**Background**

Ultrasound departments of teaching hospitals and research groups want scans that can be repeated exactly. A sonographer's hand tires and never follows the same path twice. They need a robot arm on a wheeled cart that guides an ordinary convex ultrasound probe along a stored path over a torso phantom, and later over a patient, while it keeps the contact force steady. The ultrasound machine stands beside it.

**Goals**

- Hold a probe 123 mm long, 66 mm wide and 24 mm thick, unmodified, with its cable and plug on.
- With the probe upright, reach from 300 to 480 mm from the arm's base axis, over a phantom that stands 220 mm above the cart's shelf.
- At 400 mm, tilt the probe 15° in any direction and turn it through half a turn.
- Carry 3 kg at the tool flange, and press with 30 N along the probe.
- Back away by itself before the contact force passes 60 N, and stay under 250 mm/s beside a patient.
- Hold its pose in a power cut, and let one person free the patient.
- Let a technician change any motor with the arm on its cart.

**Constraints**

- Ten a year.
- Tool flange: ISO 9409-1-31.5-4-M5.
- Mains 230 V, 1,000 W at most; IP20.
- Passes a door 800 mm wide; at most 1,300 mm long and 140 kg.
- Shelf 800 to 950 mm above the floor, for a load of 150 N.
- Must not tip under 100 N sideways at the arm's elbow, wheels locked.
- Wiped daily with disinfectant; gel will run down it. No motor lead may lie exposed.
- We build special machines: machining, sheet metal, welding and electronics in house, with suppliers for castings, mouldings, printed parts, extrusions, gears, springs and coatings.

## Design

## What the scan asks of the arm

The probe's face lies 234 mm beyond the tool flange, and the flange 115 mm beyond the wrist's pitch axis. An upright probe on the phantom therefore puts the wrist 220 + 349 = 569 mm above the shelf. With the shoulder 350 mm above the shelf, the wrist works 219 mm higher than the shoulder.

An upper arm of 270 mm and a forearm of 295 mm, offset by 25 mm, stretch to 270 + √(295² + 25²) = 566 mm. The shoulder stands 15 mm in front of the base axis, so the probe reaches 15 + √(566² − 219²) = 537 mm. The wrist pitch is then 108°, inside its ±115°.

The worst loads are 3 kg at full stretch and a 50 N sideways snag at the probe's face.

## Layout

| Choice | Taken | Alternative | Why it loses |
|---|---|---|---|
| Axes | six | four, probe always upright | cannot tilt the probe by 15° |
| Motors | beside the joints, with toothed belts | in line with the reducers | at the shoulder the motor would end 51 + 13 + 120 = 184 mm from the arm's middle; the covers now end at 84.5 mm |
| Shoulder, elbow, wrist | forks: drive on one side, hollow trunnion on the other | one-sided joints, cables through the reducers | every belt would encircle the harness; now only those of J1 and J4 do |
| Force | six-axis sensor behind the probe | motor current | even 5% of unknown friction on J2's 87 N m is 4.4 N m, or 8 N at the probe's 0.52 m: over a quarter of the contact force |

## Six drives

Each reducer is a housed strain-wave unit with a crossed-roller output. J1 to J5 add a 1.5:1 belt; J6 is in line. The last column takes the motor's rated torque, the gearing and an assumed efficiency of 0.65.

| Axis | Worst demand, N m | Reducer rated / peak, N m | Motor | Motor gives, N m |
|---|---|---|---|---|
| J1 base | 47 (50 N × 0.93 m, all stretched out) | 52 / 107 | 200 W | 63 |
| J2 shoulder | about 69 to hold 3 kg, estimated; 115 with a snag on top (50 N × 0.92 m) | 87 / 204 | 400 W | 125 |
| J3 elbow | about 30 to hold 3 kg, estimated; 62 with a snag on top (50 N × 0.65 m) | 31 / 70 | 200 W | 63 |
| J4 roll | about 7 to hold 3 kg, estimated; 25 with a snag on top (50 N × 0.349 m) | 10 / 30 | 100 W | 25 |
| J5 pitch | about 7 to hold 3 kg, estimated; 25 with a snag on top | 10 / 30 | 100 W | 25 |
| J6 tool | small; the push lies on its axis | 5 / 11 | 50 W | 10 |

The motors exceed the reducers' ratings, so the drives limit the current. Snags load J2 to J5 above their rated torque but below their peak. J2 to J5 have spring-applied brakes. J1 is vertical and J6 carries little weight off its axis, so they have none.

J1 to J5 run onto metal stops 2 to 4° past their software limits. On the forks and the base a polyurethane buffer takes the first touch. J6 has two lugs that mark its zero.

## Holding and feeling the probe

The sensor is rated for 200 N and 10 N m. Its limit outputs trip at 50 N. Sideways at the probe's face, 0.19 m from the sensor's middle, that makes 9.5 N m, so the torque range is nearly used up; 60 N would make 11.4 N m, so the maker has to state what its overload stops bear. A trip leaves the drives live and backs the probe off by 30 mm. Only a limit that stands for 0.5 s cuts the power.

Two shells grip the probe between foam liners 3 mm thick, squeezed by 30%. A slot in one shell lets the cable in with its plug on. There is no breakaway, so protection rests on the sensor. A single channel could fail unseen, so it has two, each with gauges, electronics and a limit output of its own to the safety relay. Either output trips. If only one does, or if the two channels' forces, which the computer compares, differ by 5 N, the probe backs off along its axis and the arm stops. That no single fault blinds both channels is to be tested.

## Cables

The harness rises through J1's hollow shaft: a 15 mm bundle in a sleeve with an 18 mm bore. It crosses the forks on their far sides, away from the belts, and passes J4 as a 9 mm bundle in an 11 mm bore. Every link grips it with a tie, so each joint's turn spreads over a free length. Plug-in links in base and elbow part it where a belt encircles it.

The sensor's thin lead runs outside, in a slack loop over the forearm. It carries no motor power, but it can catch. That stays open until clips on the forearm, not in the model yet, keep it close.

## A cart that does not tip

The 7.5 kg isolation transformer sits on the chassis. Castors stand 268 mm either side of the middle. A wheel swivelled inward brings its contact to 242 mm, and the arm's offset takes another 15 mm. With the elbow straight up at 1.5 m, tipping needs 114 kg × 9.81 × 0.227 m / 1.5 m = 169 N. With the arm and its 3 kg stretched out over that side, 30° above level, their estimated 64 N m leave (254 − 64) / 1.37 m = 139 N. Castors 40 mm further in, under a chassis 4 kg lighter, would hold only 110 kg × 9.81 × 0.187 m = 202 N m, and leave (202 − 64) / 1.37 m = 101 N.

The shelf hangs on two 40 × 40 × 2 mm rails, and ends 459 mm beyond the posts. With 150 N at the tip, over one rail, that rail sees 150 × 459 / 3,670 mm³ = 19 MPa; S235 yields at 235 MPa.

A gasket and sealant close the arm's foot, so gel cannot run through there onto the mains parts. Lip seals, and sealed bearings on the forks' far sides, close the moving gaps. J4's lip seal lies inside the ring of the nose's screws, as the notch in the forearm's neck through which a key reaches them would cut a seal further out. J4's stop pins make room for it: they run in a groove of the neck, 44.5 mm from the axis, in line with the screws.

## Making ten a year

| Pieces | Material | Process | What it asks of the shape |
|---|---|---|---|
| Base, turret, arm links, wrist, adapter | aluminium 6061-T6 | milled, round ones turned first | pockets with cutter radii; forks split into plates or halves, pinned |
| Trunnions | aluminium 6061-T6 | turned | all steps on one axis |
| Tool flange | stainless steel 303 | turned, drilled | |
| Covers, rear box, probe holder | PA12 | powder printed | walls of about 2 to 3 mm, more in the holder; screw posts built in |
| Skins, panels, bands, skirt | aluminium 5052-H32 | laser cut, bent or rolled unless flat, powder coated | 1.5 and 2 mm sheet |
| Frame | mild steel S235 | sawn tube and laser-cut plate, welded | square cuts |
| Deck plate, motor plates | mild steel S235 | laser cut, drilled | flat |
| Electronics tray | galvanised steel DX51D | laser cut | flat |
| Deck pad, shelf board | ABS | routed | bonded with elastic adhesive, as ABS and steel expand differently |
| Platform cover | ABS | routed | flat |
| Cable sleeves | acetal | turned | thin tube with a collar |

Cast links would need patterns for ten sets a year, and their bearing bores would still be machined. Moulds for the covers fail by the same count.

Motors, reducers, belts, bearings, sensor, castors and the electrics, except the brake board, are bought.

## Assembly and service

1. Weld the frame; fit castors, electronics and deck plate.
2. Build the base, bolt it down from below, then add skins, shelf and pad.
3. Stack the arm from the turret upward: drive cheek, reducer, next link, bearing, support cheek, trunnion.
4. Fit the motors and belts of J2, J3 and J5 (the other drives went in with their links), draw in the harness, close the covers.
5. Add sensor and probe; calibrate.

J1's motor comes out under the rear box. Those of J2, J3 and J5 come out under the side covers. J4's leaves with the elbow's nose and the forearm. J6's leaves through the wrist's end. Parting a harness link loses the encoders' turn counts; the stops and J6's lugs restore zero.

## Check against the brief

| Target | Verdict |
|---|---|
| Probe held with its cable on | met: the pocket leaves 0.4 mm round its outline, the squeezed liners leave it 24 mm, and the 6 mm cable passes an 8 mm slot |
| Reach 300 to 480 mm | met, 537 mm at most; at 300 mm the elbow bends 106° of its 150°, and the wrist pitches 75° of its 115° |
| Tilt 15°, half a turn | met at 400 mm: tilted the worst way, the wrist stands 90 mm further out and pitches 101°; J6 turns ±175° |
| 3 kg payload | to be tested; J3 has almost no continuous margin at full stretch, so its 30 N m have to be worked out again from weighed links; above 31 it needs a larger reducer |
| 30 N along the probe | met; the force passes through the wrist's axes, and puts 30 N × 0.52 m = 16 N m on J2's 87 and 30 N × 0.3 m = 9 N m on J3's 31, both against the weight |
| Same path again, steady force | to be tested; the buyer has to set tolerances, and the arm's play and the force's swing have to be measured against them |
| Back off before 60 N | trips at 50 N; overshoot to be tested |
| Under 250 mm/s | set in the controller; to be tested |
| Power cut | brakes hold J2 to J5, if J2's bears 69 / (1.5 × 101) = 0.46 N m at the motor, J3's 0.20 and those of J4 and J5 0.06, which their data sheets have to show; J1 and J6 have only friction, to be tested. A battery frees one brake at a time, J5 first. The arm is then pushed aside about J1, which has no brake; whether one person can free the patient so is to be tested. J2 lets the whole arm down, so without power two relays on the brake board short the motors of J2 and J3. The arm then sinks slowly, but the motors drag against a lift too; its speed and the force to lift it are to be tested |
| Any motor changed on the cart | met, with the arm propped, as the brakes sit in the motors |
| Ten a year | met; no piece needs a mould |
| Tool flange | met for screws, pin, 20 mm pilot and the standard's 40 mm rim, which a plain disc of 55 mm would miss. The rim is a step 3.5 mm high, so a tool can reach over it by no more than that. The holes for the reducer's screws and pin notch it; the screw heads lie 0.5 mm below its foot |
| 230 V, 1,000 W | to be tested; with a 48 V supply of 960 W the supplies' ratings would add up to 1,110 W, so it has 600 W: (600 + 150) / 0.85 = 882 W, at an assumed efficiency of 0.85. The controller slows fast moves to keep the drives under 550 W together, or the supply would cut out |
| IP20 | met; the door's slots are 5 mm wide and the gap round the band's floor 6 mm, under IP20's 12.5 mm |
| 800 mm door | met, 764 mm with the castor pedals turned out |
| 1,300 mm long | met, 1,164 mm over stop button and pedals |
| 140 kg | estimated at 114 to 129 kg; to be weighed |
| Shelf height and load | met: 880 mm, 19 MPa in one rail |
| 100 N at the elbow | about 169 N with the arm upright, and about 139 N with it stretched out sideways; to be tested |
| Gel and disinfectant | to be tested; every moving gap has a seal, and J4's lip, 1.6 mm high when free, closes its gap of 1 mm |
| No exposed motor lead | met; they run inside the arm and the pedestal throughout |

The scanner can't be released until all that is to be tested here has passed.

design.py (build123d, millimetres) builds the pieces and their assembly, and ends with product, the parts list, where each made piece names the folder of its shop programs. Its other words: bodies: what moves as one, the first standing still; joins: how the copies of a body hold; joints: a tree, each at 0 in the pose drawn; couples: gears, screws, belts and cables; cables: drawn only; order: each copy with the way it comes from, and how far; show: about six seconds of the product at work; carries: the load of its use; yearly: how many are made in a year; spec: the ratings, loads, sizes and flows of such a product; drives: what moves each axis; tools: tool points with their payload. Part 1 of 5:

FILE: design.py
"""A six-axis belt-driven arm on a cart, which guides an ultrasound probe under force control."""

import functools
import math
from bisect import bisect
from collections import namedtuple
from contextlib import contextmanager
from itertools import accumulate

from build123d import *


def polar(radius, angle, centre=(0, 0)):
    return (centre[0] + radius * math.cos(math.radians(angle)), centre[1] + radius * math.sin(math.radians(angle)))


def ring(count, circle, start=0, centre=(0, 0)):
    return [polar(circle / 2, start + k * 360 / count, centre) for k in range(count)]


def corners(x, y, centre=(0, 0)):
    return [(centre[0] + i * x, centre[1] + j * y) for i in (-1, 1) for j in (-1, 1)]


# An outline is a chain of circles (x, y, radius), anticlockwise, joined by tangents; a negative radius is a hollow.
# The links lie in their side view: x along the link, z across it toward the drive side.

DECK_Z, PAD_T = 900, 20
ARM_Y = -65
SHOULDER_X, SHOULDER_Z = 15, 330
UPPER_L, ELBOW_RISE, FORE_L, WRIST_L = 270, 25, 295, 115
LEAN, BEND, PITCH = 15, 88, 74
J1_RANGE, J2_RANGE, J3_RANGE = (-170, 170), (-85, 135), (-70, 150)
J4_RANGE, J5_RANGE, J6_RANGE = (-170, 170), (-115, 115), (-175, 175)
OVERRUN = 2  # from the software limit to the metal stop; J6 has none, and its outside leads show any wind-up

# Threads, fits and lead-ins
THREAD_PITCH = {2.5: 0.45, 3: 0.5, 4: 0.7, 5: 0.8, 6: 1, 8: 1.25}
CLEAR = {2.5: 2.9, 3: 3.4, 4: 4.5, 5: 5.5, 6: 6.6, 8: 9}
COUNTERBORE = {3: 6.2, 4: 8, 5: 9.5}
LEAD_IN, GAP = 0.5, 1
PRESS, SLIP = -0.02, 0.03  # reamed holes for pins
BEARING_FIT = 0.03  # the outer rings are set in retaining compound
DOWEL_D, WASHER_T, THICK_WASHER_T = 4, 0.8, 1.6
CORNER_R, DEEP_CORNER_R = 5.5, 7.5

# Housed strain-wave reducers of the high-torque series, with crossed-roller outputs and keyed hollow input shafts: 55.5, 51.5, 56.5 and 52.5 long
# boss: the input bearing's housing, above the flange; tail: how far the shaft stands beyond the output's face
Reducer = namedtuple("Reducer", "size ratio flange thick circle screws m spigot out reach out_circle out_screws out_m shaft bore shaft_l boss tail key_z grams")
R25 = Reducer(25, 100, 110, 13, 102, 12, 4, 89, 85, 20, 77, 12, 4, 30, 21, 15.5, 0, 7, 9, 2100)
R20 = Reducer(20, 100, 90, 14, 84, 8, 3, 77, 72, 20, 60, 8, 4, 30, 21, 17.5, 0, -2.5, 6.5, 1380)
R17 = Reducer(17, 100, 80, 14, 74, 8, 3, 68, 64, 20, 52, 6, 4, 25, 19, 14.5, 0, 8, 8, 1000)
R14 = Reducer(14, 80, 70, 10, 64, 6, 3, 58, 54, 16, 42, 6, 3, 20, 14, 16, 4, 10.5, 10.5, 710)
INPUT_BOSS_D, TAIL_GAP = 36, 1
SPIGOT_L, OUT_TAP_L = 4, 8
J2_CLOCK, J3_CLOCK = 26, 6.5  # put the belts between the heads of the flange screws
R11_BOSS, R11_BOSS_L, R11_FLANGE, R11_FLANGE_T, R11_CIRCLE = 52, 18, 66, 6, 60
R11_OUT, R11_L, R11_OUT_CIRCLE, R11_RATIO = 45, 36, 38, 100
R11_SCREWS, R11_OUT_SCREWS = ring(6, R11_CIRCLE, 30), ring(4, R11_OUT_CIRCLE, 22.5)
R11_OUT_TURN, R11_DOWEL_ANGLE = 45, 157.5
R11_HUB_D, R11_SET_M, R11_SET_Z = 16, 3, 17.5  # the wave generator's hub and its set screw

# Parallel keys, DIN 6885 A: wide and high, long, deep in the shaft, and the keyway's depth in the hub
Key = namedtuple("Key", "width length seat way")
KEY5, KEY3 = Key(5, 20, 3, 2.3), Key(3, 10, 1.8, 1.4)

# Keyed, latching crimp plugs: wide, high, long, and how far they go into their sockets
Plug = namedtuple("Plug", "name width height length nose")
LARGE_PLUG, SMALL_PLUG, ENCODER_PLUG = Plug("Large power plug", 18, 12, 22, 9), Plug("Small power plug", 10, 7, 14, 6), Plug("Encoder plug", 12, 7, 14, 6)
POWER_LINK, SIGNAL_LINK, ELBOW_LINK = Plug("Power link", 52, 10, 20, 9), Plug("Signal link", 38, 7, 14, 6), Plug("Elbow link", 34, 7, 14, 6)
PLUG_WALL, LINK_BACK, LINK_FOOT_T, LATCH_BARB = 1, 12, 3, 0.5

# Servo motors on the usual 60 and 40 mm flanges, with shafts of 14 x 30 and 8 x 25 and the 5 and 3 mm keys that their makers fit
Frame = namedtuple("Frame", "square corner flank pilot circle m flange_t shaft shaft_l encoder_l belt_z screw_z plate_t ring_t key key_z plug")
F60 = Frame(60, 40, 31, 50, 70, 4, 6, 14, 30, 18, 22, 11, 4, 0, KEY5, 16, LARGE_PLUG)
F40 = Frame(40, 26, 19.8, 30, 46, 3, 5, 8, 25, 15, 21, 13, 3, 6, KEY3, 15, SMALL_PLUG)
Motor = namedtuple("Motor", "name frame watts amps stator_l brake_l grams")
M400 = Motor("400 W", F60, 400, 11, 70, 32, 1600)
M200 = Motor("200 W", F60, 200, 6, 47, 34, 1200)
M_BASE = Motor("Base", F60, 200, 6, 47, 0, 800)
M100 = Motor("100 W", F40, 100, 3.5, 50, 28, 540)
M50 = Motor("50 W", F40, 50, 2, 40, 0, 310)
PILOT_L, FLAT_Z, FLAT_DEPTH, ENCODER_ROOM = 2.5, 4, 0.5, 10
PLUGGED_BEHIND = (M200, M50)  # the others have their sockets in a notch at the side

# HTD belts and pulleys
Belt = namedtuple("Belt", "pitch width back pitch_line small large set_m")
HTD5, HTD3 = Belt(5, 9, 1.7, 0.57, 20, 30, 4), Belt(3, 6, 1.2, 0.38, 24, 36, 3)
J1_BELT, J2_BELT, J3_BELT, J4_BELT, J5_BELT = 112.2, 147.3, 132.3, 43.1, 112.4  # centres for 350, 420, 390, 177 and 315 long
HUB_SCREW_Z = 5
SLOT_TRAVEL = 2
PLATE60, PLATE60_SLOTS = [(40, 15, 5), (27, 27, 4), (-27, 27, 4), (-40, 15, 5), (-40, -15, 5), (-27, -27, 4), (27, -27, 4), (40, -15, 5)], corners(38, 13)
PLATE40, PLATE40_SLOTS = [(17, 17, 4), (10, 28, 5.5), (4, 28, 5.5), (-17, 17, 4), (-17, -17, 4), (4, -28, 5.5), (10, -28, 5.5), (17, -17, 4)], [(7, 28), (7, -28)]
PLATE_J4 = [(25, 22, 5.5), (-17, 17, 4), (-17, -17, 4), (4, -28, 5.5), (10, -28, 5.5), (17, -17, 4)]
PLATE_J4_SLOTS = [(24, 22), (7, -28)]  # both in a straight line from the elbow's cover
PLATE_J1, PLATE_J1_SLOTS = (62, 86), corners(21, 37)

# Far sides of the forks: thin-section bearing, trunnion and hard stop
Support = namedtuple("Support", "bearing bore outside width flange circle pilot stop_r stop_at")
S_J2 = Support(6811, 55, 72, 9, 90, 84, 77, 42.5, 65)
S_J3 = Support(6810, 50, 65, 7, 80, 74, 68, 39.5, -55)
S_J5 = Support(6808, 40, 52, 7, 70, 64, 57, 33, 180)
TRUNNION_FLANGE_T, TRUNNION_WALL = 3, 3
TRUNNION_PLAY, BEARING_FLOAT = 0.2, 0.5  # the trunnion centres itself on the bearing, whose inner ring can slide
STOP_LUG, STOP_GROOVE_W, STOP_GROOVE_DEPTH = (10, 7, 8), 8, 7.5  # the lug: between the centres of its ends, wide, high
# A buffer lies in a shallow pocket at each end of the groove; the lug squeezes it by a tenth, then lands on the metal below it (170 MPa at J2's peak torque)
BUFFER_D, BUFFER_T, BUFFER_PROUD = 8, 3, 0.8
# Every link grips the harness, by a cable tie over a silicone wrap, on a screwed saddle or on a pillar. The tie is drawn tight on the leads that pass there.
Clamp = namedtuple("Clamp", "bore rise")
HARNESS_CLAMP, UPPER_ARM_CLAMP, LEAD_CLAMP = Clamp(15, 16), Clamp(13, 16), Clamp(9, 11.5)
ELBOW_TIE, WRIST_TIE = 10.5, 6.5
CLAMP_FOOT, CLAMP_FOOT_T, CLAMP_SCREWS, TIE_W, TIE_T = (26, 10), 3, [(-9, 0), (9, 0)], 4.8, 1.2
BASE_CLAMP, TURRET_CLAMP, UPPER_CLAMP, FORE_CLAMP = (57, 0, 90), (14, 141, 90), (205, 7, -6), (-124, 29, 0)  # x, y and the harness's direction
TIE_PILLAR_AF, TIE_PILLAR_L, LONG_PILLAR_L, TIE_PILLAR_STUD, TIE_PILLAR_TAP = 5.5, 40, 100, 4.5, 7
TIE_PILLAR_R = TIE_PILLAR_AF / math.sqrt(3)  # over its corners
BATTERY_AT, BATTERY = (22, 40), (34, 17, 16)
SEAL_W, SEAL_DEPTH, SEAL_LAND, SEAL_SQUEEZE = 3, 2, 2, 0.6  # a fifth of the seal's room in a fork, an eighth on the base
SLEEVE_COLLAR_D, SLEEVE_SCREWS = 36, ring(2, 29, 90)

# Base; z = 0 on the deck plate
BASE_D, BASE_BORE, BASE_H, FOOT_T = 160, 146, 143, 12
BASE_SHOULDER_Z, BASE_TOP_D = 128, 146
BASE_ROOF_Z, J1_SEAT_Z, BASE_WELL_Z, BASE_WELL_D, BASE_THROAT_D, BASE_SEAL_D = 107, 115, 120, 92, 60, 120
BASE_WINDOW, BASE_WINDOW_X = 84, -58  # from the foot plate to the roof, wide enough for a hand to lay the belt and part the links
BASE_SCREWS = ring(8, 153, 0)[:4] + ring(8, 153, 0)[5:]
BASE_DOWELS = ring(2, 153, 112.5)
MOUNT_SCREWS, MOUNT_DOWELS = ring(4, 100, 45) + [(-149, -34), (-149, 34)], [(0, 55), (0, -55)]  # the last two screws hold the tail down
MOUNT_DOWEL_D, MOUNT_SLOT_TRAVEL = 6, 1  # the first dowel stands in a slot that points at the second
J1_STOP_R, J1_STOP_D, J1_STOP_L, J1_STOP_SEAT, J1_GROOVE_W = 53, 8, 26, 16, 9  # a pin of the turret runs in a groove of the base
J1_MOTOR_Z, POST_D, POST_SINK, POST_TAP_L = 78, 10, 2, 13
BOX_X, BOX_HALF, BOX_H, BOX_R, BOX_WALL = -160, 49, 117, 32, 3
BOX_SPACER, BOX_SCREW_SEAT = (25, 12), BOX_H - 4  # spacers clamp the motor's plate, and carry the rear box: long, and their stud
BOX_FOOT_Z = J1_MOTOR_Z + F60.plate_t + WASHER_T + BOX_SPACER[0]
BOX_GASKET_T, BOX_GAP, GUTTER = 1.5, 1, 3  # foam tape, squeezed by a third; the joint between arm and pad is filled with sealant
BASE_LINKS = {POWER_LINK: (-4, -54), SIGNAL_LINK: (12, -34)}  # the harness parts here, so that a belt can pass over it
# The power and signal sockets under the foot plate: MIL-DTL-5015, shell 28
POWER_AT, SIGNAL_AT = SOCKETS = [(-32, 0), (32, 0)]
SOCKET_FLANGE, SOCKET_FLANGE_T, SOCKET_D, SOCKET_HOLES, SOCKET_THREAD, SOCKET_L = 50.8, 4, 42, corners(19.85, 19.85), 44.45, 25
ARM_PLUG_D, ARM_PLUG_L, SOCKET_WINDOW = 50, 80, (120, 53)

# Turret; y = 0 at its underside
TURRET_Z = BASE_H + 3
SHOULDER = (SHOULDER_X, SHOULDER_Z + PAD_T - TURRET_Z)
TURRET_R, FLARE_Y, FLARE_R = 77.5, 105, 140
TURRET_HALF, CHEEK_FLOOR, CHEEK_Z, RIM_W = 46, 51, 62, 3
TURRET_BACK = [(-60, 110, 20), (-60, 20, 20)]
TURRET_HEAD = [(*SHOULDER, 62), (-77, 160, -28)]
TURRET_COVER = [(43, 3, 3), (146, 106, -100), *TURRET_HEAD, *TURRET_BACK]
TURRET_CHEEK = [(66, 0, 0), *TURRET_HEAD, *TURRET_BACK]
TURRET_CORE = [(80, 0, 0), (36, 86, 44), *TURRET_BACK]
TURRET_TOP, TURRET_FLOOR, TURRET_PLUG_D = 130, 12, 68
TURRET_ROOM = [(37, 20, 8), (49, 44, 8), (31, 100, 26), (-60, 110, 16), (-56, 32, 20)]
TURRET_WINDOW = [(22, 38, 12), (22, 92, 12), (-55, 92, 9), (-55, 38, 9)]
BATTERY_LAND = (0, 50, 10, 68, 5)  # a corner of the window is left for the battery
TURRET_SCREWS = [(-38, 7.5), (36, 7.5), (-72, 45), (-72, 90), (-45, 122.5), (24, 122.5)]
TURRET_DOWELS = [(0, 7), (-10, 122.5)]
TURRET_COVER_SCREWS = [(39.5, 117), (21, 7), (-55, 7), (-65, 123)]
HEAD_HOLES, HEAD_SPACER_L, HEAD_SPACER_STUD = (2, 5, 10), 7, 18  # the holes of the reducer's flange in which spacers carry the cover
HEAD_SCREWS = [polar(R25.circle / 2, J2_CLOCK + k * 360 / R25.screws, SHOULDER) for k in HEAD_HOLES]
HEAD_SEAT_Z = CHEEK_FLOOR + R25.thick + HEAD_SPACER_L
J2_MOTOR = polar(J2_BELT, 251, SHOULDER)
BOSS_R = 4.5

# Side covers: height above the cheek, and how far the skin has drawn in there
COVER_SKIN = [(0, 0), (6.5, 1), (14, 5), (22.5, 17)]
COVER_ROOM = [(-1, 2.5), (6, 3.5), (12.5, 7), (20, 17.5)]
COVER_SEAT = 4

# Upper arm; origin on J2
ELBOW_AT = (UPPER_L, 0)
UPPER_HALF, UPPER_SKIN = 45, 41
UPPER_COVER = [(111, 14, 22), (128, -158, -150), (*ELBOW_AT, 60), (172, -5, 99), (91, 52, 16)]
UPPER_ARM = [(0, 0, 49), (128, -160, -150), (*ELBOW_AT, 61), (172, -5, 100), (92, 52, 18), (30, 151, -98)]
UPPER_CROWN = [(0, -5), (31, -3.75), (CHEEK_Z, 0)]
UPPER_STEP = [(-70, -80, 0), (118, -80, 0), (57, 90, 0), (-70, 90, 0)]
UPPER_FORK = [(163, -100, 0), (350, -100, 0), (350, 120, 0), (206, 120, 0), (*ELBOW_AT, 96)]
UPPER_WINDOW = [(110, 16, 12), (160, 15, 12), (170, 58, 11), (126, 62, 12), (104, 44, 10)]
UPPER_SCREWS = [(-44, 0), (48, -25), (37, 47), (114, 0), (160, -2), (182, 86), (122, 74)]
UPPER_DOWELS, UPPER_SCREW_SEAT = [(70, -19), (152, 89)], 31
UPPER_COVER_SCREWS = [polar(53.5, 47, ELBOW_AT), polar(53.5, -120, ELBOW_AT), (175, -8), (84, 44), (198, 83)]
J3_MOTOR_ANGLE = 164
J3_MOTOR = polar(J3_BELT, J3_MOTOR_ANGLE, ELBOW_AT)

# Elbow; origin on J3. Rows: x, across, bottom and top, fullness above and below, widest line
ELBOW_ROWS = [(-75, -50, 50, -62, 74, (2.5, 4), 8), (15, -50, 50, -63, 75, (2.3, 4.5), 16), (46, -49, 49, -61, 75, (2.1, 4), 23),
              (66, -49, 49, -55, 74, (2, 3.3), 25), (88, -49, 49, -36, 74, (2, 2.6), 25)]
ELBOW_DOME = (62, "dome")
ELBOW_HALF, ELBOW_BACK_X, NOSE_X, ELBOW_FRONT_X = 44, -44, 76, 86
J4_SEAT_X, NOSE_THROAT_D, J4_MOTOR_X = 83, 42, 56
WEB_T = 5  # behind a reducer's output
# Pockets as seen from the front: x toward the support side, y up
ELBOW_ROOM = [(-14, -30, 10), (14, -30, 10), (23, -18, 10), (3, 32, 29), (-16, -18, 10)]
ELBOW_FRONT_ROOM, ELBOW_FRONT_ROOM_X = [(-14, -30, 10), (14, -30, 10), (26, -14, 10), (0, 30, 31), (-26, -14, 10)], 42
ELBOW_BACK_ROOM, ELBOW_BACK_ROOM_X = [(-16, -35, 10), (17, -33, 12), (23, -18, 10), (3, 32, 29)], 40
# A notch under the forearm's neck is turned to each of the nose's screws, so forearm, nose and J4 drive come off as one
NOSE_SCREWS, NECK_NOTCH_W = [polar(44.5, 90 + side * a, (0, ELBOW_RISE)) for a in (12, 58, 119) for side in (1, -1)], 7
NOSE_DOWELS = [polar(39, 90 + a, (0, ELBOW_RISE)) for a in (83, -83)]
J4_STOP_R, J4_STOP_ANGLE, J4_STOP_D, J4_STOP_L = 44.5, 125, 5, 18  # a hardened pin in the nose meets one in the forearm's neck
J4_SEAL_D = 74  # inside the ring of the nose's screws
J4_NOSE_PIN, J4_NECK_PIN = polar(J4_STOP_R, J4_STOP_ANGLE, (0, ELBOW_RISE)), polar(J4_STOP_R, J4_STOP_ANGLE + 180)
INDEX_BLOCK, INDEX_ANGLE = (9, 14, 4), 250
INDEX_AT = polar(55, INDEX_ANGLE, (0, ELBOW_RISE))
ELBOW_PILLAR, ELBOW_TIE_Z = polar(19.5, 60), -8  # on the web behind J3's output
NOSE_PILLAR, ROLL_TIE_X, ELBOW_LINK_X = (0, ELBOW_RISE + 27), 13, NOSE_X - LONG_PILLAR_L  # on the back of the nose
ELBOW_COVER_SCREWS = [(-34, 28), (-33, -25), (37, 2)]

# Forearm; origin on J5
NECK_X, NECK_D, NECK_L, NECK_BORE, NECK_BORE_L = ELBOW_FRONT_X + GAP - FORE_L, 98, 13, 73, 10
NECK_GROOVE = (83, 95)  # for J4's stop pins and the heads of the nose's screws; the seal's lip runs on the rim inside it
J4_OUT_X = J4_SEAT_X + R14.thick + R14.reach - FORE_L
FORE_FLARE_X, FORE_FLARE_D, FORE_END_X, FORE_TOP, FORE_BOTTOM = -165, 120, -62, 44, -42
FORE_HALF, FORE_FLOOR, FORE_CHEEK_Z, FORE_WEB_T, FORE_PLUG_D = 37, 42, 47, 14, 50
FORE_COVER = [(0, 0, 46), (-152, 28, 18), (-166, -39, 6), (-75, -443, -400)]
FORE_CHEEK = [(0, 0, 46.5), (-152, 28, 18.5), (-187, 14, 7), (-187, -14, 7), (-166, -39, 6.5), (-75, -443, -399.5)]
FORE_ROOM = [(-74, -30, 8), (-74, 32, 8), (-152, 32, 8), (J4_OUT_X + FORE_WEB_T + 8, 22, 8), (J4_OUT_X + FORE_WEB_T + 8, -22, 8), (-156, -30, 8)]
FORE_WINDOW, CLAMP_LAND = (-158, -72, -28, 30, 8), (-139, -109, 22.5, 40, 3)
FORE_SCREWS = [(-81, 37.5), (-81, -35.5), (-150, 37.5), (-156, -35.5)]
FORE_DOWELS = [(-124, 38), (-124, -36)]
FORE_COVER_SCREWS = [(41, 0), (-65, 39.5), (-65, -36.5), (-164, 0)]
FORE_SKIN, FORE_SKIN_ROOM = [(0, 0), (5.5, 0.7), (11, 3), (15, 8)], [(-1, 2), (5, 2.7), (9.7, 4.6), (13, 8.5)]
FORE_BLISTER = [(0, 0, 33), (-116, 0, 26)]
BLISTER_SKIN, BLISTER_ROOM = [(14, -1), (20, 1.5), (24, 6)], [(11, 1), (18.5, 3.2), (22, 6.5)]
J4_SCREWS = ring(R14.out_screws, R14.out_circle)
J5_MOTOR = (-J5_BELT, 0)
LEAD_SOCKET_X, LEAD_SOCKET_PITCH, LEAD_PLUG_Z = -92, 1, 8  # M8 x 1, IEC 61076-2-104

# Wrist; origin on J5
WRIST_D, WRIST_HALF, WRIST_DRUM_R, WRIST_END_X, CAP_L = 70, 36, 39, 88, 15
WRIST_BALL_D, WRIST_TAPER = 108, (14, 52)
J6_MOTOR_X, WRIST_BORE_X, WRIST_ROOM, WRIST_ROOM_X = WRIST_END_X - R11_BOSS_L, 50, (42, 42, 9.5), 10
SHAFT_SEAL = (R11_OUT, 52, 4)
WRIST_SCREW_SINK = 2.5  # the heads of J5's output screws pass the J6 motor
WRIST_PILLAR, WRIST_TIE_Z = (-15.5, 0), -14
LUG_W = 7

# The belt stages; middle: the belt's, above the reducer's flange
Stage = namedtuple("Stage", "reducer belt centres middle hub grams")
STAGES = {"J1": Stage(R20, HTD5, J1_BELT, J1_SEAT_Z - J1_MOTOR_Z - F60.belt_z, True, 45), "J2": Stage(R25, HTD5, J2_BELT, F60.belt_z - R25.thick, False, 32),
          "J3": Stage(R17, HTD5, J3_BELT, F60.belt_z - R17.thick, False, 38), "J4": Stage(R14, HTD3, J4_BELT, J4_SEAT_X - J4_MOTOR_X + F40.ring_t - F40.belt_z, False, 14),
          "J5": Stage(R14, HTD3, J5_BELT, F40.belt_z - R14.thick, False, 14)}

# Tool; z = 0 on the flange's face, pointing at the patient
FLANGE_D, FLANGE_T, FLANGE_SCREW_SEAT = 55, 11, 7
ISO_RIM_D, ISO_RIM_H = 40, 3.5  # the reducer's screws and pin end below the rim's foot
ISO_SCREWS, ISO_DOWEL, ISO_DOWEL_D, ISO_PILOT = ring(4, 31.5, 45), polar(31.5 / 2, 0), 5, 20  # ISO 9409-1-31.5-4-M5
ADAPTER_D, ADAPTER_T, TAB_H = 86, 20, 7
ADAPTER_BORE, ADAPTER_WEB = 44, 9
SENSOR_D, SENSOR_L, SENSOR_PLATE_D, SENSOR_PLATE_T = 80, 45, 76, 5
# Three radial screws with lock nuts hold the sensor. Their cone points bear on one flank of countersinks in the spigot, and so draw it onto the adapter's face with about 3 kN.
SENSOR_SCREWS, SENSOR_SCREW_Z, SENSOR_SCREW, SENSOR_NUT_SEAT = (90, 210, 330), 7, (5, 16), (10.5, 39.5)
CONE_SEAT_D, CONE_PILOT, CONE_OFFSET = 6, (2.5, 5), 0.4
SENSOR_PILOT, SENSOR_PILOT_L, SENSOR_DOWEL = 60, 12, polar(26, 30)
SENSOR_HUB_D, SENSOR_HUB_L, SENSOR_TAP_L = 44, 12, 9
SENSOR_SOCKET_Z, SENSOR_SOCKET_ANGLE = 53, 205
BOARD_T, PILLAR_L = 1.6, 8
STUB_Z, STUB_D, STUB_T = ADAPTER_T + SENSOR_L + SENSOR_PLATE_T, 64, 2.5
TENON, STUB_PILOT_L, STUB_SCREW_SEAT = (48, 34, 9), 3, 6
TENON_DOWEL = -19.5  # on one side only, so that the holder goes on one way
HOLDER_TURN = 55
# Holder and probe: x along the tool, y across it in the scan plane, z through the seam
HOLDER_X = STUB_Z + STUB_T
HOLDER_ROWS = [(HOLDER_X, -31, 31, -25, 25, 4.5, 0), (98, -32, 32, -25, 25, 4.5, 0), (120, -29, 29, -23, 23, 4.5, 0), (172, -29, 29, -22, 22, 4.5, 0),
               (192, -37, 37, -23, 23, 4.5, 0), (201, -37, 37, -23, 23, 4.5, 0), (209, -34, 34, -20, 20, 4.5, 0)]
HOLDER_SCOOP = [(128, 39, 21), (176, 39, 21)]
HOLDER_SCREWS = [(88, 24), (88, -24), (172, 22.5), (172, -22.5)]
HOLDER_SEAM, HOLDER_SCREW_SEAT, INSERT_D, INSERT_L = 0.4, 6, 4, 6
HOLDER_NOTCH, HOLDER_NOTCH_Y = (5, 6), (29.5, 27)  # notches beside the upper and the lower screws: wide, from the seam; their floors
PROBE_X, PROBE_HALF, PROBE_RIDGE = 234, 12, [(126, 19, 2.5), (134, 19, 2.5)]
LINER, LINER_T, LINER_X = (20, 22), 3, (132, 194)
PROBE_SEAT = PROBE_HALF + 0.7 * LINER_T  # the foam, squeezed by 30%, grips with about 250 N
PROBE = [(130, 0, 19), (172, -58, -42), (218, -25, 8), (PROBE_X - 50, 0, 50), (218, 25, 8), (172, 58, -42)]
PROBE_CABLE_D, PROBE_CABLE_X, PROBE_NOTCH_W = 6, 90, 8
PROBE_PLUG, PROBE_PLUG_AT = (110, 60, 28), (-560, -60)

# Cart
TUBE, TUBE_WALL, SHEET_T = 40, 2, 1.5
DECK_X, DECK_HALF, DECK_R, BAND_H, DECK_T = (-365, 277), 220, 70, 80, 12
BAND_JOINT = 0.25  # half the gap between the bands' halves
SHELF_Z = DECK_Z - PAD_T
SKIRT_X, SKIRT_H, SKIRT_T, SKIRT_R, SKIRT_END_R, SHELF_TIP_X = (190, 735), 190, 2, 35, 40, 240
PLATFORM_X, PLATFORM_HALF, PLATFORM_R, PLATFORM_Z = (-340, 735), 305, 60, 120
PLATFORM_T, CHASSIS_T, PLINTH_H = 4, 6, 18  # the castors swing under the band
CHASSIS_Z = PLATFORM_Z - PLATFORM_T - CHASSIS_T
PEDESTAL_X, SKIN_R, PANEL_HALF = -285, 3, 146
POST_X, POST_Y = (PEDESTAL_X + SHEET_T + TUBE / 2, DECK_X[1] - 2 * SHEET_T - TUBE / 2), 130
RAIL_Z, RAIL_END_X = SHELF_Z - DECK_T - TUBE / 2, 700
POST_L = RAIL_Z - TUBE / 2 - CHASSIS_Z - CHASSIS_T
PANEL_H, SKIN_END_Y = RAIL_Z - TUBE / 2 - 2 - PLATFORM_Z, 112
SKIN_H = SHELF_Z - BAND_H - 1 - PLATFORM_Z  # the skins end below the band
HEADER_T, HEADER_GROMMETS = 2, [(side * 180, RAIL_Z - 10) for side in (-1, 1)]  # closes the pedestal above the door
# Where the band overhangs, a steel hoop on two stays backs it, carries its buttons and is the cart's hand-hold; a floor closes it 26 above its edge
BACKING_T, BACKING_H, STAY_Y, STAY_SCREWS_X, FLOOR_GAP = 3, 67, 60, (-340, -305), 6
BACKING_END_X = POST_X[0] - TUBE / 2 - HEADER_T
STAY_L = BACKING_END_X - DECK_X[0] - SHEET_T - BACKING_T
# The hatch in the far skin faces the electronics and the arm's plugs, and ends short of the skirt
HATCH_X, HATCH_MARGIN, HATCH_LAP = (-240, 170), 35, 16
SKIN_SCREWS_Z = [SKIN_H / 2 + k * 290 for k in (-1, 0, 1)]  # above the platform
SPINE_Y, SPINE_X = 80, (-300, 700)
DECK_SCREWS = [(x, y) for x in (-190, 180) for y in (-POST_Y, POST_Y)]
DECK_SCREW_WAY = 16  # through the lower wall of the rails, for head and key
DECK_WINDOWS = [(-348, -295, -150, 150), (-265, 225, 20, 100), (-275, 215, 156, 200), (-275, 215, -200, -156), (110, 225, -100, 0), (-265, -185, -100, 0)]
CHASSIS_WINDOWS = [(320, 560, 115, 235), (320, 560, -235, -115), (320, 680, -45, 45)]
CASTORS = [(x, y) for x in (-260, 655) for y in (-268, 268)]
CASTOR_WHEEL, CASTOR_TRAIL, CASTOR_PLATE_T, CASTOR_SCREWS = (80, 28), 26, 3, corners(30, 25)
BRACKETS, BRACKET = [(x, side) for x in (380, 640) for side in (-1, 1)], (30, 40)  # leg and width
# The tray stands on the near posts, and is laid out as seen through the hatch: its x runs against the cart's
TRAY_Z, TRAY_T, DIN_Z, DIN_X, DIN_L, DIN_SCREWS_X = (190, 745), 2, (660, 500, 340), 20, 440, (-205, 0, 205)
TRAY_SCREWS = [(-x, z) for x in POST_X for z in (300, 720)]
TRAY_Y, TRAY_WINDOW = POST_Y - TUBE / 2 - TRAY_T, (-220, 70, 210, 275, 15)
BRAKE_BOARD_AT, BRAKE_BOARD, BRAKE_BOARD_HOLES = (160, 234), (110, 70), corners(50, 30)
BRAKE_PLUGS = {"battery": (-38, 24), "selector": (-23, 24), "supply": (-6, 24), "drives": (10, 24), "brakes": (31, 24), "motors": (0, -24)}
RIVET_NUT, CLINCH_D, STANDOFF_D, END_CLAMP_W = (6, 10), 5.4, 4.2, 9
TRANSFORMER_AT, TRANSFORMER = (-90, 0), (160, 70)
EARTH_AT, DECK_EARTH_AT = [(-205, 40), (-205, -10)], (-110, -10)
PANEL_EARTH_AT, SKIN_EARTH_AT = (0, PANEL_H - 30), (-185, SKIN_H / 2)  # flush studs
# On the door, as seen from outside: across, and height above the platform
INLET_AT, DATA_AT, FAN_AT = (-40, 70), (40, 70), (0, 470)
PANEL_GROMMET, GROMMET_HOLE, GROMMET_BORE = (70, PANEL_H - 30), 20, 14  # in the end panel, behind the skirt
BAND_BUTTON_Y = 100  # at the deck's end: reset on the near half, stop on the far half
SKIRT_BUTTONS, SKIRT_BUTTON_DROP = {"Brake release button": 420, "Brake selector": 465, "Retract button": 515, "Stop button": 580}, 45  # x on the operator's side, by the probe
BUTTON_HOLE, BUTTON_L, INLET_HOLE, INLET_SCREWS, FAN_SCREWS = 22.3, 42, (28, 48), [(-20, 0), (20, 0)], corners(35.75, 35.75)

# Phantom and cradle, as seen from the front, above the shelf
PHANTOM_AT, PHANTOM_L = (400, -150), 190
PHANTOM = [(0, 85, 72), (88, 25, -30), (118, 92, 38), (93, 128, 66), (0, -10, 230), (-93, 128, 66), (-118, 92, 38), (-88, 25, -30)]
CRADLE_HALF, CRADLE_H, CRADLE_T, CRADLE_Y, CRADLE_RODS = 122, 75, 10, (16, 90, 164), [(-98, 25), (98, 25)]


# ---------------------------------------------------------------- sketches and features

XY = Plane.XY
ALONG_X = Plane(origin=(0, 0, 0), x_dir=(0, 0, -1), z_dir=(1, 0, 0))  # looking back along a link
ALONG_Y = Plane(origin=(0, 0, 0), x_dir=(1, 0, 0), z_dir=(0, 1, 0))  # looking down on a link
ACROSS_KEY = Plane(origin=(0, 0, 0), x_dir=(0, 0, 1), z_dir=(0, 1, 0))  # looking down on a shaft's key
FOOTED = (Align.CENTER, Align.CENTER, Align.MIN)


def outline(chain, inset=0, z=0, least=0):
    """The face inside a chain of circles, drawn in by inset; outer corners keep the radius `least`."""
    lines = []
    for (x0, y0, r0), (x1, y1, r1) in zip(chain, chain[1:] + chain[:1]):
        angle = math.atan2(y1 - y0, x1 - x0) - math.acos((r0 - r1) / math.hypot(x1 - x0, y1 - y0))
        normal = Vector(math.cos(angle), math.sin(angle))
        lines.append((normal, normal.X * x0 + normal.Y * y0 + r0 - inset))
    arcs = []
    for k, (x, y, r) in enumerate(chain):
        (a, da), (b, db) = lines[k - 1], lines[k]
        radius, centre = (r - inset if r < 0 else max(r - inset, least) if r else 0), Vector(x, y, z)
        if radius != r - inset:
            cross = a.X * b.Y - a.Y * b.X
            centre = Vector(((da - radius) * b.Y - (db - radius) * a.Y) / cross, ((db - radius) * a.X - (da - radius) * b.X) / cross, z)
        arcs.append((centre + a * radius, Vector(-a.Y, a.X), centre + b * radius))
    edges = []
    for (start, way, end), following in zip(arcs, arcs[1:] + arcs[:1]):
        if (end - start).length > 1e-6:
            edges.append(Edge.make_tangent_arc(start, way, end))
        edges.append(Edge.make_line(end, following[0]))
    return Face(Wire(edges))


def oblong(x0, x1, y0, y1, radius=0):
    """The chain of a rectangle with round corners."""
    return [(x1 - radius, y0 + radius, radius), (x1 - radius, y1 - radius, radius), (x0 + radius, y1 - radius, radius), (x0 + radius, y0 + radius, radius)]


def centred(length, width, radius=0, at=(0, 0)):
    return oblong(at[0] - length / 2, at[0] + length / 2, at[1] - width / 2, at[1] + width / 2, radius)


def slot(centre, travel, width):
    return [(centre[0] - travel, centre[1], width / 2), (centre[0] + travel, centre[1], width / 2)]


def disc(d, at=(0, 0)):
    return Face(Wire.make_circle(d / 2, Plane((*at, 0))))


def pocket(face, bosses=(), radius=CORNER_R, less=(), boss_r=BOSS_R):
    """A face without the faces in `less`, with bosses that stand out from its wall, and corners rounded for the cutter."""
    for other in less:
        face = (face - other).faces().sort_by(SortBy.AREA)[-1]
    room = face
    for at in bosses:
        distance, wall, _ = room.outer_wire().distance_to_with_closest_points(at)
        boss = outline([(*at, boss_r), (wall.X, wall.Y, boss_r)]) if room.is_inside(at) and distance > 2 else disc(2 * boss_r, at)
        face = (face - boss).faces().sort_by(SortBy.AREA)[-1]
    return Face(face.outer_wire().offset_2d(-radius).offset_2d(radius))


def blended(face, radius):
    """A face with its hollow corners rounded."""
    return Face(face.outer_wire().offset_2d(radius).offset_2d(-radius))


def pad(face, z0, z1, plane=XY, mode=Mode.ADD):
    """Extrudes a sketch, or a chain, between two heights."""
    face = outline(face) if isinstance(face, list) else face
    extrude(plane.offset(z0).location * face, z1 - z0, dir=plane.z_dir, mode=mode)


def cut(face, z0, z1, plane=XY):
    pad(face, z0, z1, plane, Mode.SUBTRACT)


def turn(profile, plane=XY, mode=Mode.ADD):
    """Revolves a profile of (diameter, z) about the plane's z."""
    face = Face(Wire.make_polygon([plane.from_local_coords((d / 2, 0, z)) for d, z in profile]))
    revolve(face, Axis(plane.origin, plane.z_dir), mode=mode)


def drill(points, d, z0, z1, plane=XY):
    with Locations(*[plane.location * Pos(x, y, min(z0, z1)) for x, y in points]):
        Cylinder(d / 2, abs(z1 - z0), align=FOOTED, mode=Mode.SUBTRACT)


def tap(points, m, mouth, end, plane=XY):
    """Blind threads; the tap drill goes three pitches further."""
    drill(points, m, mouth, end, plane)
    drill(points, m - THREAD_PITCH[m], end, end + math.copysign(3 * THREAD_PITCH[m], end - mouth), plane)


def ream(points, d, mouth, end, plane=XY):
    """Blind dowel holes; the pilot drill goes further."""
    drill(points, d, mouth, end, plane)
    drill(points, round(d) - 0.2, end, end + math.copysign(1, end - mouth), plane)


def seat(d, mouth, end, at=(0, 0), plane=XY):
    """A bore with a lead-in at its mouth."""
    lead = math.copysign(LEAD_IN, end - mouth)
    turn([(0, mouth), (d + 2 * LEAD_IN, mouth), (d, mouth + lead), (d, end), (0, end)], Plane(plane.location * Pos(*at)), Mode.SUBTRACT)


def seal_bore(reducer):
    return reducer.out + 2 * SEAL_LAND


def seal_groove(bore, face, floor):
    cut(disc(bore + 2 * SEAL_W) - disc(bore), face, floor)


def bent_slot(radius, start, end, width):
    return Face(Wire([Edge.make_circle(radius, start_angle=start, end_angle=end)]).offset_2d(width / 2))


def arc_angle(length, radius):
    return math.degrees(length / radius)


def stop_ends(support, turns):
    """The centres of the groove's ends, between which the fork's lug runs while the link turns between two angles."""
    length, width, _ = STOP_LUG
    more = OVERRUN + arc_angle((length + width - STOP_GROOVE_W) / 2, support.stop_r)
    return support.stop_at - max(turns) - more, support.stop_at - min(turns) + more


def stop_buffers(support, turns):
    start, end = stop_ends(support, turns)
    more = arc_angle((STOP_GROOVE_W + BUFFER_D) / 2 - BUFFER_PROUD, support.stop_r)
    return [polar(support.stop_r, start - more), polar(support.stop_r, end + more)]


def stop_groove(support, turns, face, floor):
    cut(bent_slot(support.stop_r, *stop_ends(support, turns), STOP_GROOVE_W), face, floor)
    drill(stop_buffers(support, turns), BUFFER_D + 0.1, face, face + math.copysign(BUFFER_T, floor - face))


def crowned(chain, skin, z=0, least=2):
    """A smooth solid over an outline that draws in as it rises."""
    return Solid.make_loft([outline(chain, inset, z + h, least).outer_wire() for h, inset in skin])


def section(x, y0, y1, z0, z1, n, mid):
    """The outline across X at x: y0 to y1 wide at height mid, z0 to z1 high; n is 2 for an ellipse and 6 for nearly square."""
    y, half, edges = (y0 + y1) / 2, (y1 - y0) / 2, []
    for high, power in zip((z1 - mid, z0 - mid), n):
        turns = [k * math.pi / 400 for k in range(401)]
        rise = [abs(math.sin(t)) ** (2 / power) if 0 < k < 400 else 0 for k, t in enumerate(turns)]
        fine = [Vector(x, y + half * math.copysign(abs(math.cos(t)) ** (2 / power), math.cos(t)), mid + high * r) for t, r in zip(turns, rise)]
        run = [0, *accumulate((b - a).length for a, b in zip(fine, fine[1:]))]
        spots = [(bisect(run, s := run[-1] * k / 12) - 1, s) for k in range(1, 12)]
        points = [fine[0], *(fine[i] + (fine[i + 1] - fine[i]) * ((s - run[i]) / (run[i + 1] - run[i])) for i, s in spots), fine[-1]]
        ways = [Vector(0, 0, way * high).normalized() * (run[-1] / 12) for way in (1, -1)]
        edges.append(Edge.make_spline(points, ways, parameters=list(range(13)), scale=False))
    return Wire(edges)


def even(rows):
    """Rows at even steps, on curves that pass through the given ones and never overshoot them."""
    flat = [(*r[:5], *(r[5] if isinstance(r[5], tuple) else (r[5], r[5])), r[6]) for r in rows]
    steps = [math.hypot(b[0] - a[0], max(abs(v - u) for u, v in zip(a[1:5], b[1:5]))) for a, b in zip(flat, flat[1:])]
    rates = [[(v - u) / h for u, v in zip(a, b)] for a, b, h in zip(flat, flat[1:], steps)]
    slopes = [rates[0], *([2 * p * q / (p + q) if p * q > 0 else 0 for p, q in zip(a, b)] for a, b in zip(rates, rates[1:])), rates[-1]]
    out, count = [], 20
    for i in range(count):
        s, k = i * sum(steps) / (count - 1), 0
        while k < len(steps) - 1 and s > steps[k]:
            s, k = s - steps[k], k + 1
        t, h = s / steps[k], steps[k]
        r = [(1 + 2 * t) * (1 - t) ** 2 * a + t * (1 - t) ** 2 * h * p + t * t * (3 - 2 * t) * b + t * t * (t - 1) * h * q
             for a, b, p, q in zip(flat[k], flat[k + 1], slopes[k], slopes[k + 1])]
        out.append((*r[:5], (r[5], r[6]), r[7]))
    return out


def body(rows, wall=0, dome=0, at=XY):
    """A smooth solid along X through rows; with wall, the room inside it; dome closes its first end over that depth."""
    rows = [(x, y0 + wall, y1 - wall, z0 + wall, z1 - wall, n, mid) for x, y0, y1, z0, z1, n, mid in rows]
    if dome:
        x, y0, y1, z0, z1, n, mid = rows[0]
        rows[:1] = [(x + wall + (dome - wall) * (1 - math.sqrt(1 - f * f)), y0 * f, y1 * f, mid + (z0 - mid) * f, mid + (z1 - mid) * f, n, mid)
                    for f in (0.12, 0.2, 0.3, 0.4, 0.5, 0.6, 0.7, 0.8, 0.87, 0.93, 0.97, 0.99, 1)]
    return Solid.make_loft([at * section(*r) for r in even(rows)])


# ---------------------------------------------------------------- what the three forks share

# How far each link turns in its fork
J2_TURNS, J3_TURNS, J5_TURNS = [90 - a for a in J2_RANGE], [-a for a in J3_RANGE], [-a for a in J5_RANGE]


def flange_screws(reducer, at=(0, 0), start=0):
    return ring(reducer.screws, reducer.circle, start, at)


def output_screws(reducer, at=(0, 0)):
    return ring(reducer.out_screws, reducer.out_circle, 180 / reducer.out_screws, at)


def trunnion_screws(support, at=(0, 0)):
    return ring(4, support.circle, support.stop_at + 45, at)


def moved(points, to):
    return [(x + to[0], y + to[1]) for x, y in points]


def turned(points, angle, at):
    return [polar(math.hypot(x, y), math.degrees(math.atan2(y, x)) + angle, at) for x, y in points]


def clamp_screws(at):
    return turned(CLAMP_SCREWS, at[2], at[:2])


def link_screws(link):
    """In the foot of a link that stands on edge."""
    return [(-LINK_BACK / 2, side * (link.height / 2 + PLUG_WALL + 4)) for side in (-1, 1)]


def drive_side(reducer, at, frame, slots, motor, angle, inside, floor, clock=0):
    """In a drive cheek: the reducer's seat, and the window and threads for the motor on its plate."""
    seat(reducer.spigot, floor, inside, at)
    drill(flange_screws(reducer, at, clock), reducer.m, floor, inside)
    window = outline(centred(frame.square + 2 * SLOT_TRAVEL + 1, frame.square + 1, CORNER_R))
    cut(Location(motor, angle) * window, floor, inside)
    drill(turned(slots, angle, motor), 4, floor, inside)


def support_side(support, at, window, inside, floor, lug_foot=None):
    """In a support cheek: the trunnion's seat, the stop's lug and the cables' window."""
    length, width, height = STOP_LUG
    half, foot = math.degrees(length / 2 / support.stop_r), lug_foot or inside
    pad(Pos(*at) * bent_slot(support.stop_r, support.stop_at - half, support.stop_at + half, width), foot - height, foot)
    seat(support.pilot, floor, inside, at)
    drill(trunnion_screws(support, at), 3, floor, inside)
    cut(window, floor, inside)


def output_seat(reducer, face, floor, web):
    """In a link's drive side: the pilot and screw holes for the reducer's output, and the groove of the face seal."""
    seat(reducer.out, face, floor)
    drill(output_screws(reducer), CLEAR[reducer.out_m], floor, floor - web)
    drill([(0, 0)], reducer.shaft + 2 * TAIL_GAP, floor, floor - web)
    seal_groove(seal_bore(reducer), face, face - SEAL_DEPTH)


def side_cover(chain, screws, skin=COVER_SKIN, room=COVER_ROOM, blister=None):
    with BuildPart() as hollow:
        add(crowned(chain, room))
        if blister:
            add(crowned(blister, BLISTER_ROOM))
        drill(screws, 2 * BOSS_R, -2, skin[-1][0])
    with BuildPart() as cover:
        add(crowned(chain, skin))
        if blister:
            add(crowned(blister, BLISTER_SKIN))
        add(hollow.part, mode=Mode.SUBTRACT)
        drill(screws, CLEAR[3], 0, COVER_SEAT)
        drill(screws, COUNTERBORE[3], COVER_SEAT, 30)
    return cover.part


# ---------------------------------------------------------------- base


def tail_outline(grow=0):
    return outline(oblong(BOX_X, 0, -BOX_HALF, BOX_HALF, 6), -grow)


def foot_outline(grow=0):
    return blended((disc(BASE_D + 2 * grow) + tail_outline(grow)).face(), 10)


def j1_posts():
    return moved(PLATE_J1_SLOTS, (-J1_BELT, 0))

def make_foot_plate():
    with BuildPart() as plate:
        pad(foot_outline(), 0, FOOT_T)
        drill(MOUNT_SCREWS, 8, 0, FOOT_T)
        cut(Location(MOUNT_DOWELS[0], 90) * outline(slot((0, 0), MOUNT_SLOT_TRAVEL, MOUNT_DOWEL_D + SLIP)), 0, FOOT_T)
        drill(MOUNT_DOWELS[1:], MOUNT_DOWEL_D + SLIP, 0, FOOT_T)
        drill(BASE_SCREWS + j1_posts(), CLEAR[4], 0, FOOT_T)
        drill(j1_posts(), COUNTERBORE[4], 0, 5)
        for x, y in BASE_SCREWS:  # the heads lie in notches that open to the rim
            cut(Location((x, y), math.degrees(math.atan2(y, x))) * outline(slot((4, 0), 4, COUNTERBORE[4])), 0, 5)
        tap(clamp_screws(BASE_CLAMP) + [p for link, at in BASE_LINKS.items() for p in moved(link_screws(link), at)], 3, FOOT_T, FOOT_T - 6.5)
        drill(BASE_DOWELS, DOWEL_D + PRESS, 0, FOOT_T)
        drill(j1_posts(), POST_D + 0.1, FOOT_T, FOOT_T - POST_SINK)
        for at in SOCKETS:
            seat(SOCKET_D, 0, FOOT_T, at)
            drill(moved(SOCKET_HOLES, at), 3, 0, FOOT_T)
    return plate.part


def base_blank():
    with BuildPart() as base:
        turn([(BASE_BORE, FOOT_T), (BASE_D, FOOT_T), (BASE_D, BASE_SHOULDER_Z), (BASE_TOP_D, BASE_H), (BASE_WELL_D, BASE_H), (BASE_WELL_D, BASE_WELL_Z),
              (BASE_THROAT_D, BASE_WELL_Z), (BASE_THROAT_D, BASE_ROOF_Z), (BASE_BORE, BASE_ROOF_Z)])
        fillet([e for e in base.edges().filter_by(GeomType.CIRCLE) if abs(e.arc_center.Z - BASE_SHOULDER_Z) < 0.01], 20)
        seat(R20.flange, BASE_WELL_Z, J1_SEAT_Z)
    return base.part


def make_base():
    reach = J1_RANGE[1] + OVERRUN - arc_angle((J1_GROOVE_W - J1_STOP_D) / 2, J1_STOP_R)
    with BuildPart() as base:
        add(base_blank())
        seal_groove(BASE_SEAL_D, BASE_H, BASE_H - SEAL_DEPTH)
        drill(flange_screws(R20), 3, J1_SEAT_Z, BASE_ROOF_Z)
        cut(bent_slot(J1_STOP_R, -reach, reach, J1_GROOVE_W), BASE_H, BASE_H - STOP_GROOVE_DEPTH)
        drill([(-J1_STOP_R, 0)], BUFFER_D + 0.1, BASE_H, BASE_H - BUFFER_T)  # one buffer stands proud of both ends
        ream(BASE_DOWELS, DOWEL_D + SLIP, FOOT_T, FOOT_T + 6)
        tap(BASE_SCREWS, 4, FOOT_T, FOOT_T + 10)
        cut(oblong(-BASE_WINDOW / 2, BASE_WINDOW / 2, 0, BASE_ROOF_Z, CORNER_R), -BASE_D / 2, BASE_WINDOW_X, Plane.YZ)
    return base.part


def box_block(wall):
    with BuildPart() as block:
        pad([(0, FOOT_T - wall, 0), (0, BOX_H - wall, 0), (BOX_X + BOX_R, BOX_H - BOX_R, BOX_R - wall), (BOX_X + wall, FOOT_T - wall, 0)],
            wall - BOX_HALF, BOX_HALF - wall, Plane.XZ)
        fillet([e for e in block.edges() if abs(abs(e.center().Y) - BOX_HALF + wall) < 0.01 and e.center().Z > FOOT_T and e.center().X < -1], 6 - wall)
    return block.part


def box_rim(width):
    """All that lies within this distance of the foot plate and the base."""
    with BuildPart() as rim:
        turn([(0, 0), (-4 * BOX_X, 0), (-4 * BOX_X, FOOT_T + width), (BASE_D + 2 * width, FOOT_T + width), (BASE_D + 2 * width, BASE_H), (0, BASE_H)])
    return rim.part


def make_rear_box():
    with BuildPart() as room:
        add(box_block(BOX_WALL))
        drill(j1_posts(), POST_D, BOX_FOOT_Z, BOX_H)
    with BuildPart() as box:
        add(box_block(0))
        add(room.part, mode=Mode.SUBTRACT)
        add(box_rim(BOX_GAP), mode=Mode.SUBTRACT)
        drill(j1_posts(), CLEAR[3], BOX_FOOT_Z, BOX_SCREW_SEAT)
        drill(j1_posts(), COUNTERBORE[3], BOX_SCREW_SEAT, BOX_H)
    return box.part


def make_box_gasket():
    """Drawn free: it reaches into the box's rim."""
    with BuildPart() as gasket:
        add(box_block(0))
        add(box_block(BOX_WALL), mode=Mode.SUBTRACT)
        add(box_rim(BOX_GASKET_T), mode=Mode.INTERSECT)
        drill([(0, 0)], BASE_D, 0, BASE_H)
    return gasket.part


def make_foot_sealant():
    """Flush with the pad. The rear box is waxed first, so that it lifts out."""
    with BuildPart() as bead:
        pad(foot_outline(GUTTER), 0, PAD_T)
        cut(foot_outline(), 0, FOOT_T)
        cut((disc(BASE_D) + tail_outline()).face(), FOOT_T, PAD_T)
    return bead.part


def make_motor_post():
    length = J1_MOTOR_Z - FOOT_T + POST_SINK
    with BuildPart() as post:
        turn([(0, 0), (POST_D - 1, 0), (POST_D, LEAD_IN), (POST_D, length - LEAD_IN), (POST_D - 1, length), (0, length)])
        tap([(0, 0)], 4, 0, POST_TAP_L)
        tap([(0, 0)], 4, length, length - POST_TAP_L)
    return post.part


def motor_plate(chain, frame, slots):
    with BuildPart() as plate:
        pad(chain, 0, frame.plate_t)
        drill([(0, 0)], frame.pilot + 0.3, 0, frame.plate_t)
        drill(ring(4, frame.circle, 45), frame.m, 0, frame.plate_t)
        for at in slots:  # the motor slides to tension its belt
            cut(slot(at, 1.25, CLEAR[4]), 0, frame.plate_t)
    return plate.part


def make_base_motor_plate():
    return motor_plate(centred(*PLATE_J1, 5), F60, PLATE_J1_SLOTS)


def make_large_motor_plate():
    return motor_plate(PLATE60, F60, PLATE60_SLOTS)


def make_small_motor_plate():
    return motor_plate(PLATE40, F40, PLATE40_SLOTS)


def make_roll_motor_plate():
    return motor_plate(PLATE_J4, F40, PLATE_J4_SLOTS)


def make_motor_ring():
    """Sets a small motor back from its plate by as much as its shaft is longer than the room for the pulley."""
    with BuildPart() as spacer:
        pad(centred(F40.square, F40.square, 5.5), 0, F40.ring_t)
        drill([(0, 0)], F40.pilot + 0.3, 0, F40.ring_t)
        drill(ring(4, F40.circle, 45), CLEAR[F40.m], 0, F40.ring_t)
    return spacer.part


def cable_sleeve(reducer, web, beyond, drilled):
    """Keeps the harness off the spinning input shaft; z = 0 under its collar."""
    d, length, pilot = reducer.bore - 1, web + reducer.reach + reducer.thick + beyond, min(web, web - reducer.tail - TAIL_GAP / 2)
    with BuildPart() as sleeve:
        turn([(d - 2, -length), (d - 0.6, -length), (d, 0.5 - length), (d, -pilot), (d + 0.85, 1 - pilot), (d + 0.85, 0), (SLEEVE_COLLAR_D, 0), (SLEEVE_COLLAR_D, 2), (d + 1, 2), (d - 2, 0.5)])
        if drilled:
            drill(SLEEVE_SCREWS, CLEAR[3], 0, 2)
    return sleeve.part


def make_base_sleeve(drilled=True):
    return cable_sleeve(R20, TURRET_FLOOR - 3, 22, drilled)


def make_roll_sleeve(drilled=True):
    return cable_sleeve(R14, FORE_WEB_T, 18, drilled)


# ---------------------------------------------------------------- turret


@functools.cache
def turret_envelope():
    """The front of the turret is round about J1, and flares toward the shoulder."""
    start, top = Vector(TURRET_R, FLARE_Y), Vector(*polar(FLARE_R, 130, (TURRET_R + FLARE_R, FLARE_Y)))
    rim = [top, Vector(top.X, 280), Vector(0, 280), Vector(0, -5), Vector(TURRET_R, -5), start]
    face = Face(Wire([Edge.make_tangent_arc(start, (0, 1, 0), top), *(Edge.make_line(a, b) for a, b in zip(rim, rim[1:]))]))
    front = Solid.revolve(face.rotate(Axis.Y, -80), 160, Axis.Y)
    return Solid.make_box(150, 275, 140, Plane((0, -2, -70))) - front - Solid.make_box(30, 275, 140, Plane((0, -2, -70)))


def make_turret_core():
    with BuildPart() as core:
        pad(TURRET_CORE, -TURRET_HALF, TURRET_HALF)
        add(turret_envelope(), mode=Mode.SUBTRACT)
        cut(pocket(outline(TURRET_ROOM), TURRET_SCREWS[2:] + TURRET_DOWELS[1:], DEEP_CORNER_R), -TURRET_HALF, TURRET_HALF)
        for side in (1, -1):
            tap(TURRET_SCREWS, 4, side * TURRET_HALF, side * (TURRET_HALF - 9))
            ream(TURRET_DOWELS, DOWEL_D + PRESS, side * TURRET_HALF, side * (TURRET_HALF - 6))
        seat(R20.out, 0, 3, plane=ALONG_Y)
        drill(output_screws(R20), CLEAR[4], 3, TURRET_FLOOR, ALONG_Y)
        drill([(0, 0)], R20.bore, 3, TURRET_FLOOR, ALONG_Y)
        drill(SLEEVE_SCREWS, 3, 3, TURRET_FLOOR, ALONG_Y)
        ream([(J1_STOP_R, 0)], J1_STOP_D + SLIP, 0, J1_STOP_SEAT, ALONG_Y)
        seat(TURRET_PLUG_D, TURRET_TOP, TURRET_TOP - 14, plane=ALONG_Y)
    return core.part


def turret_cheek(cover_screws):
    with BuildPart() as cheek:
        pad(TURRET_CHEEK, TURRET_HALF, CHEEK_Z)
        add(turret_envelope(), mode=Mode.SUBTRACT)
        cut(pocket(outline(TURRET_COVER, RIM_W, least=1), cover_screws), CHEEK_FLOOR, CHEEK_Z)
        tap(cover_screws, 3, CHEEK_Z, CHEEK_Z - 7)
        drill(TURRET_SCREWS, CLEAR[4], TURRET_HALF, CHEEK_FLOOR)
        drill(TURRET_DOWELS, DOWEL_D + SLIP, TURRET_HALF, CHEEK_FLOOR)
    return cheek.part


def make_turret_drive_cheek():
    with BuildPart() as cheek:
        add(turret_cheek(TURRET_COVER_SCREWS))
        drive_side(R25, SHOULDER, F60, PLATE60_SLOTS, J2_MOTOR, 90, TURRET_HALF, CHEEK_FLOOR, J2_CLOCK)
    return cheek.part


def make_turret_support_cheek():
    with BuildPart() as cheek:
        add(turret_cheek(TURRET_COVER_SCREWS + HEAD_SCREWS))
        support_side(S_J2, SHOULDER, pocket(outline(TURRET_WINDOW), less=[outline(oblong(*BATTERY_LAND))]), TURRET_HALF, CHEEK_FLOOR)
        drill(clamp_screws(TURRET_CLAMP), 3, TURRET_HALF, CHEEK_FLOOR)
        mirror(about=XY, mode=Mode.REPLACE)
    return cheek.part


def turret_cover(head_seat):
    facet = Plane(origin=(-12, 0, COVER_SKIN[-1][0]), z_dir=(0.13, -0.05, 1))  # the lower front corner falls away toward the round front
    with BuildPart() as room:
        add(crowned(TURRET_COVER, COVER_ROOM))
        split(bisect_by=facet.offset(-2.5), keep=Keep.BOTTOM)
        drill(TURRET_COVER_SCREWS, 2 * BOSS_R, -2, 30)
        drill(HEAD_SCREWS, 2 * BOSS_R, head_seat, 30)
    with BuildPart() as cover:
        add(crowned(TURRET_COVER, COVER_SKIN))
        split(bisect_by=facet, keep=Keep.BOTTOM)
        add(room.part, mode=Mode.SUBTRACT)
        for points, foot in ((TURRET_COVER_SCREWS, 0), (HEAD_SCREWS, head_seat)):
            drill(points, CLEAR[3], foot, foot + COVER_SEAT)
            drill(points, COUNTERBORE[3], foot + COVER_SEAT, 30)
    return cover.part


def make_turret_cover():
    return turret_cover(HEAD_SEAT_Z - CHEEK_Z)


def make_turret_far_cover():
    with BuildPart() as cover:
        add(turret_cover(0))
        mirror(about=XY, mode=Mode.REPLACE)
    return cover.part
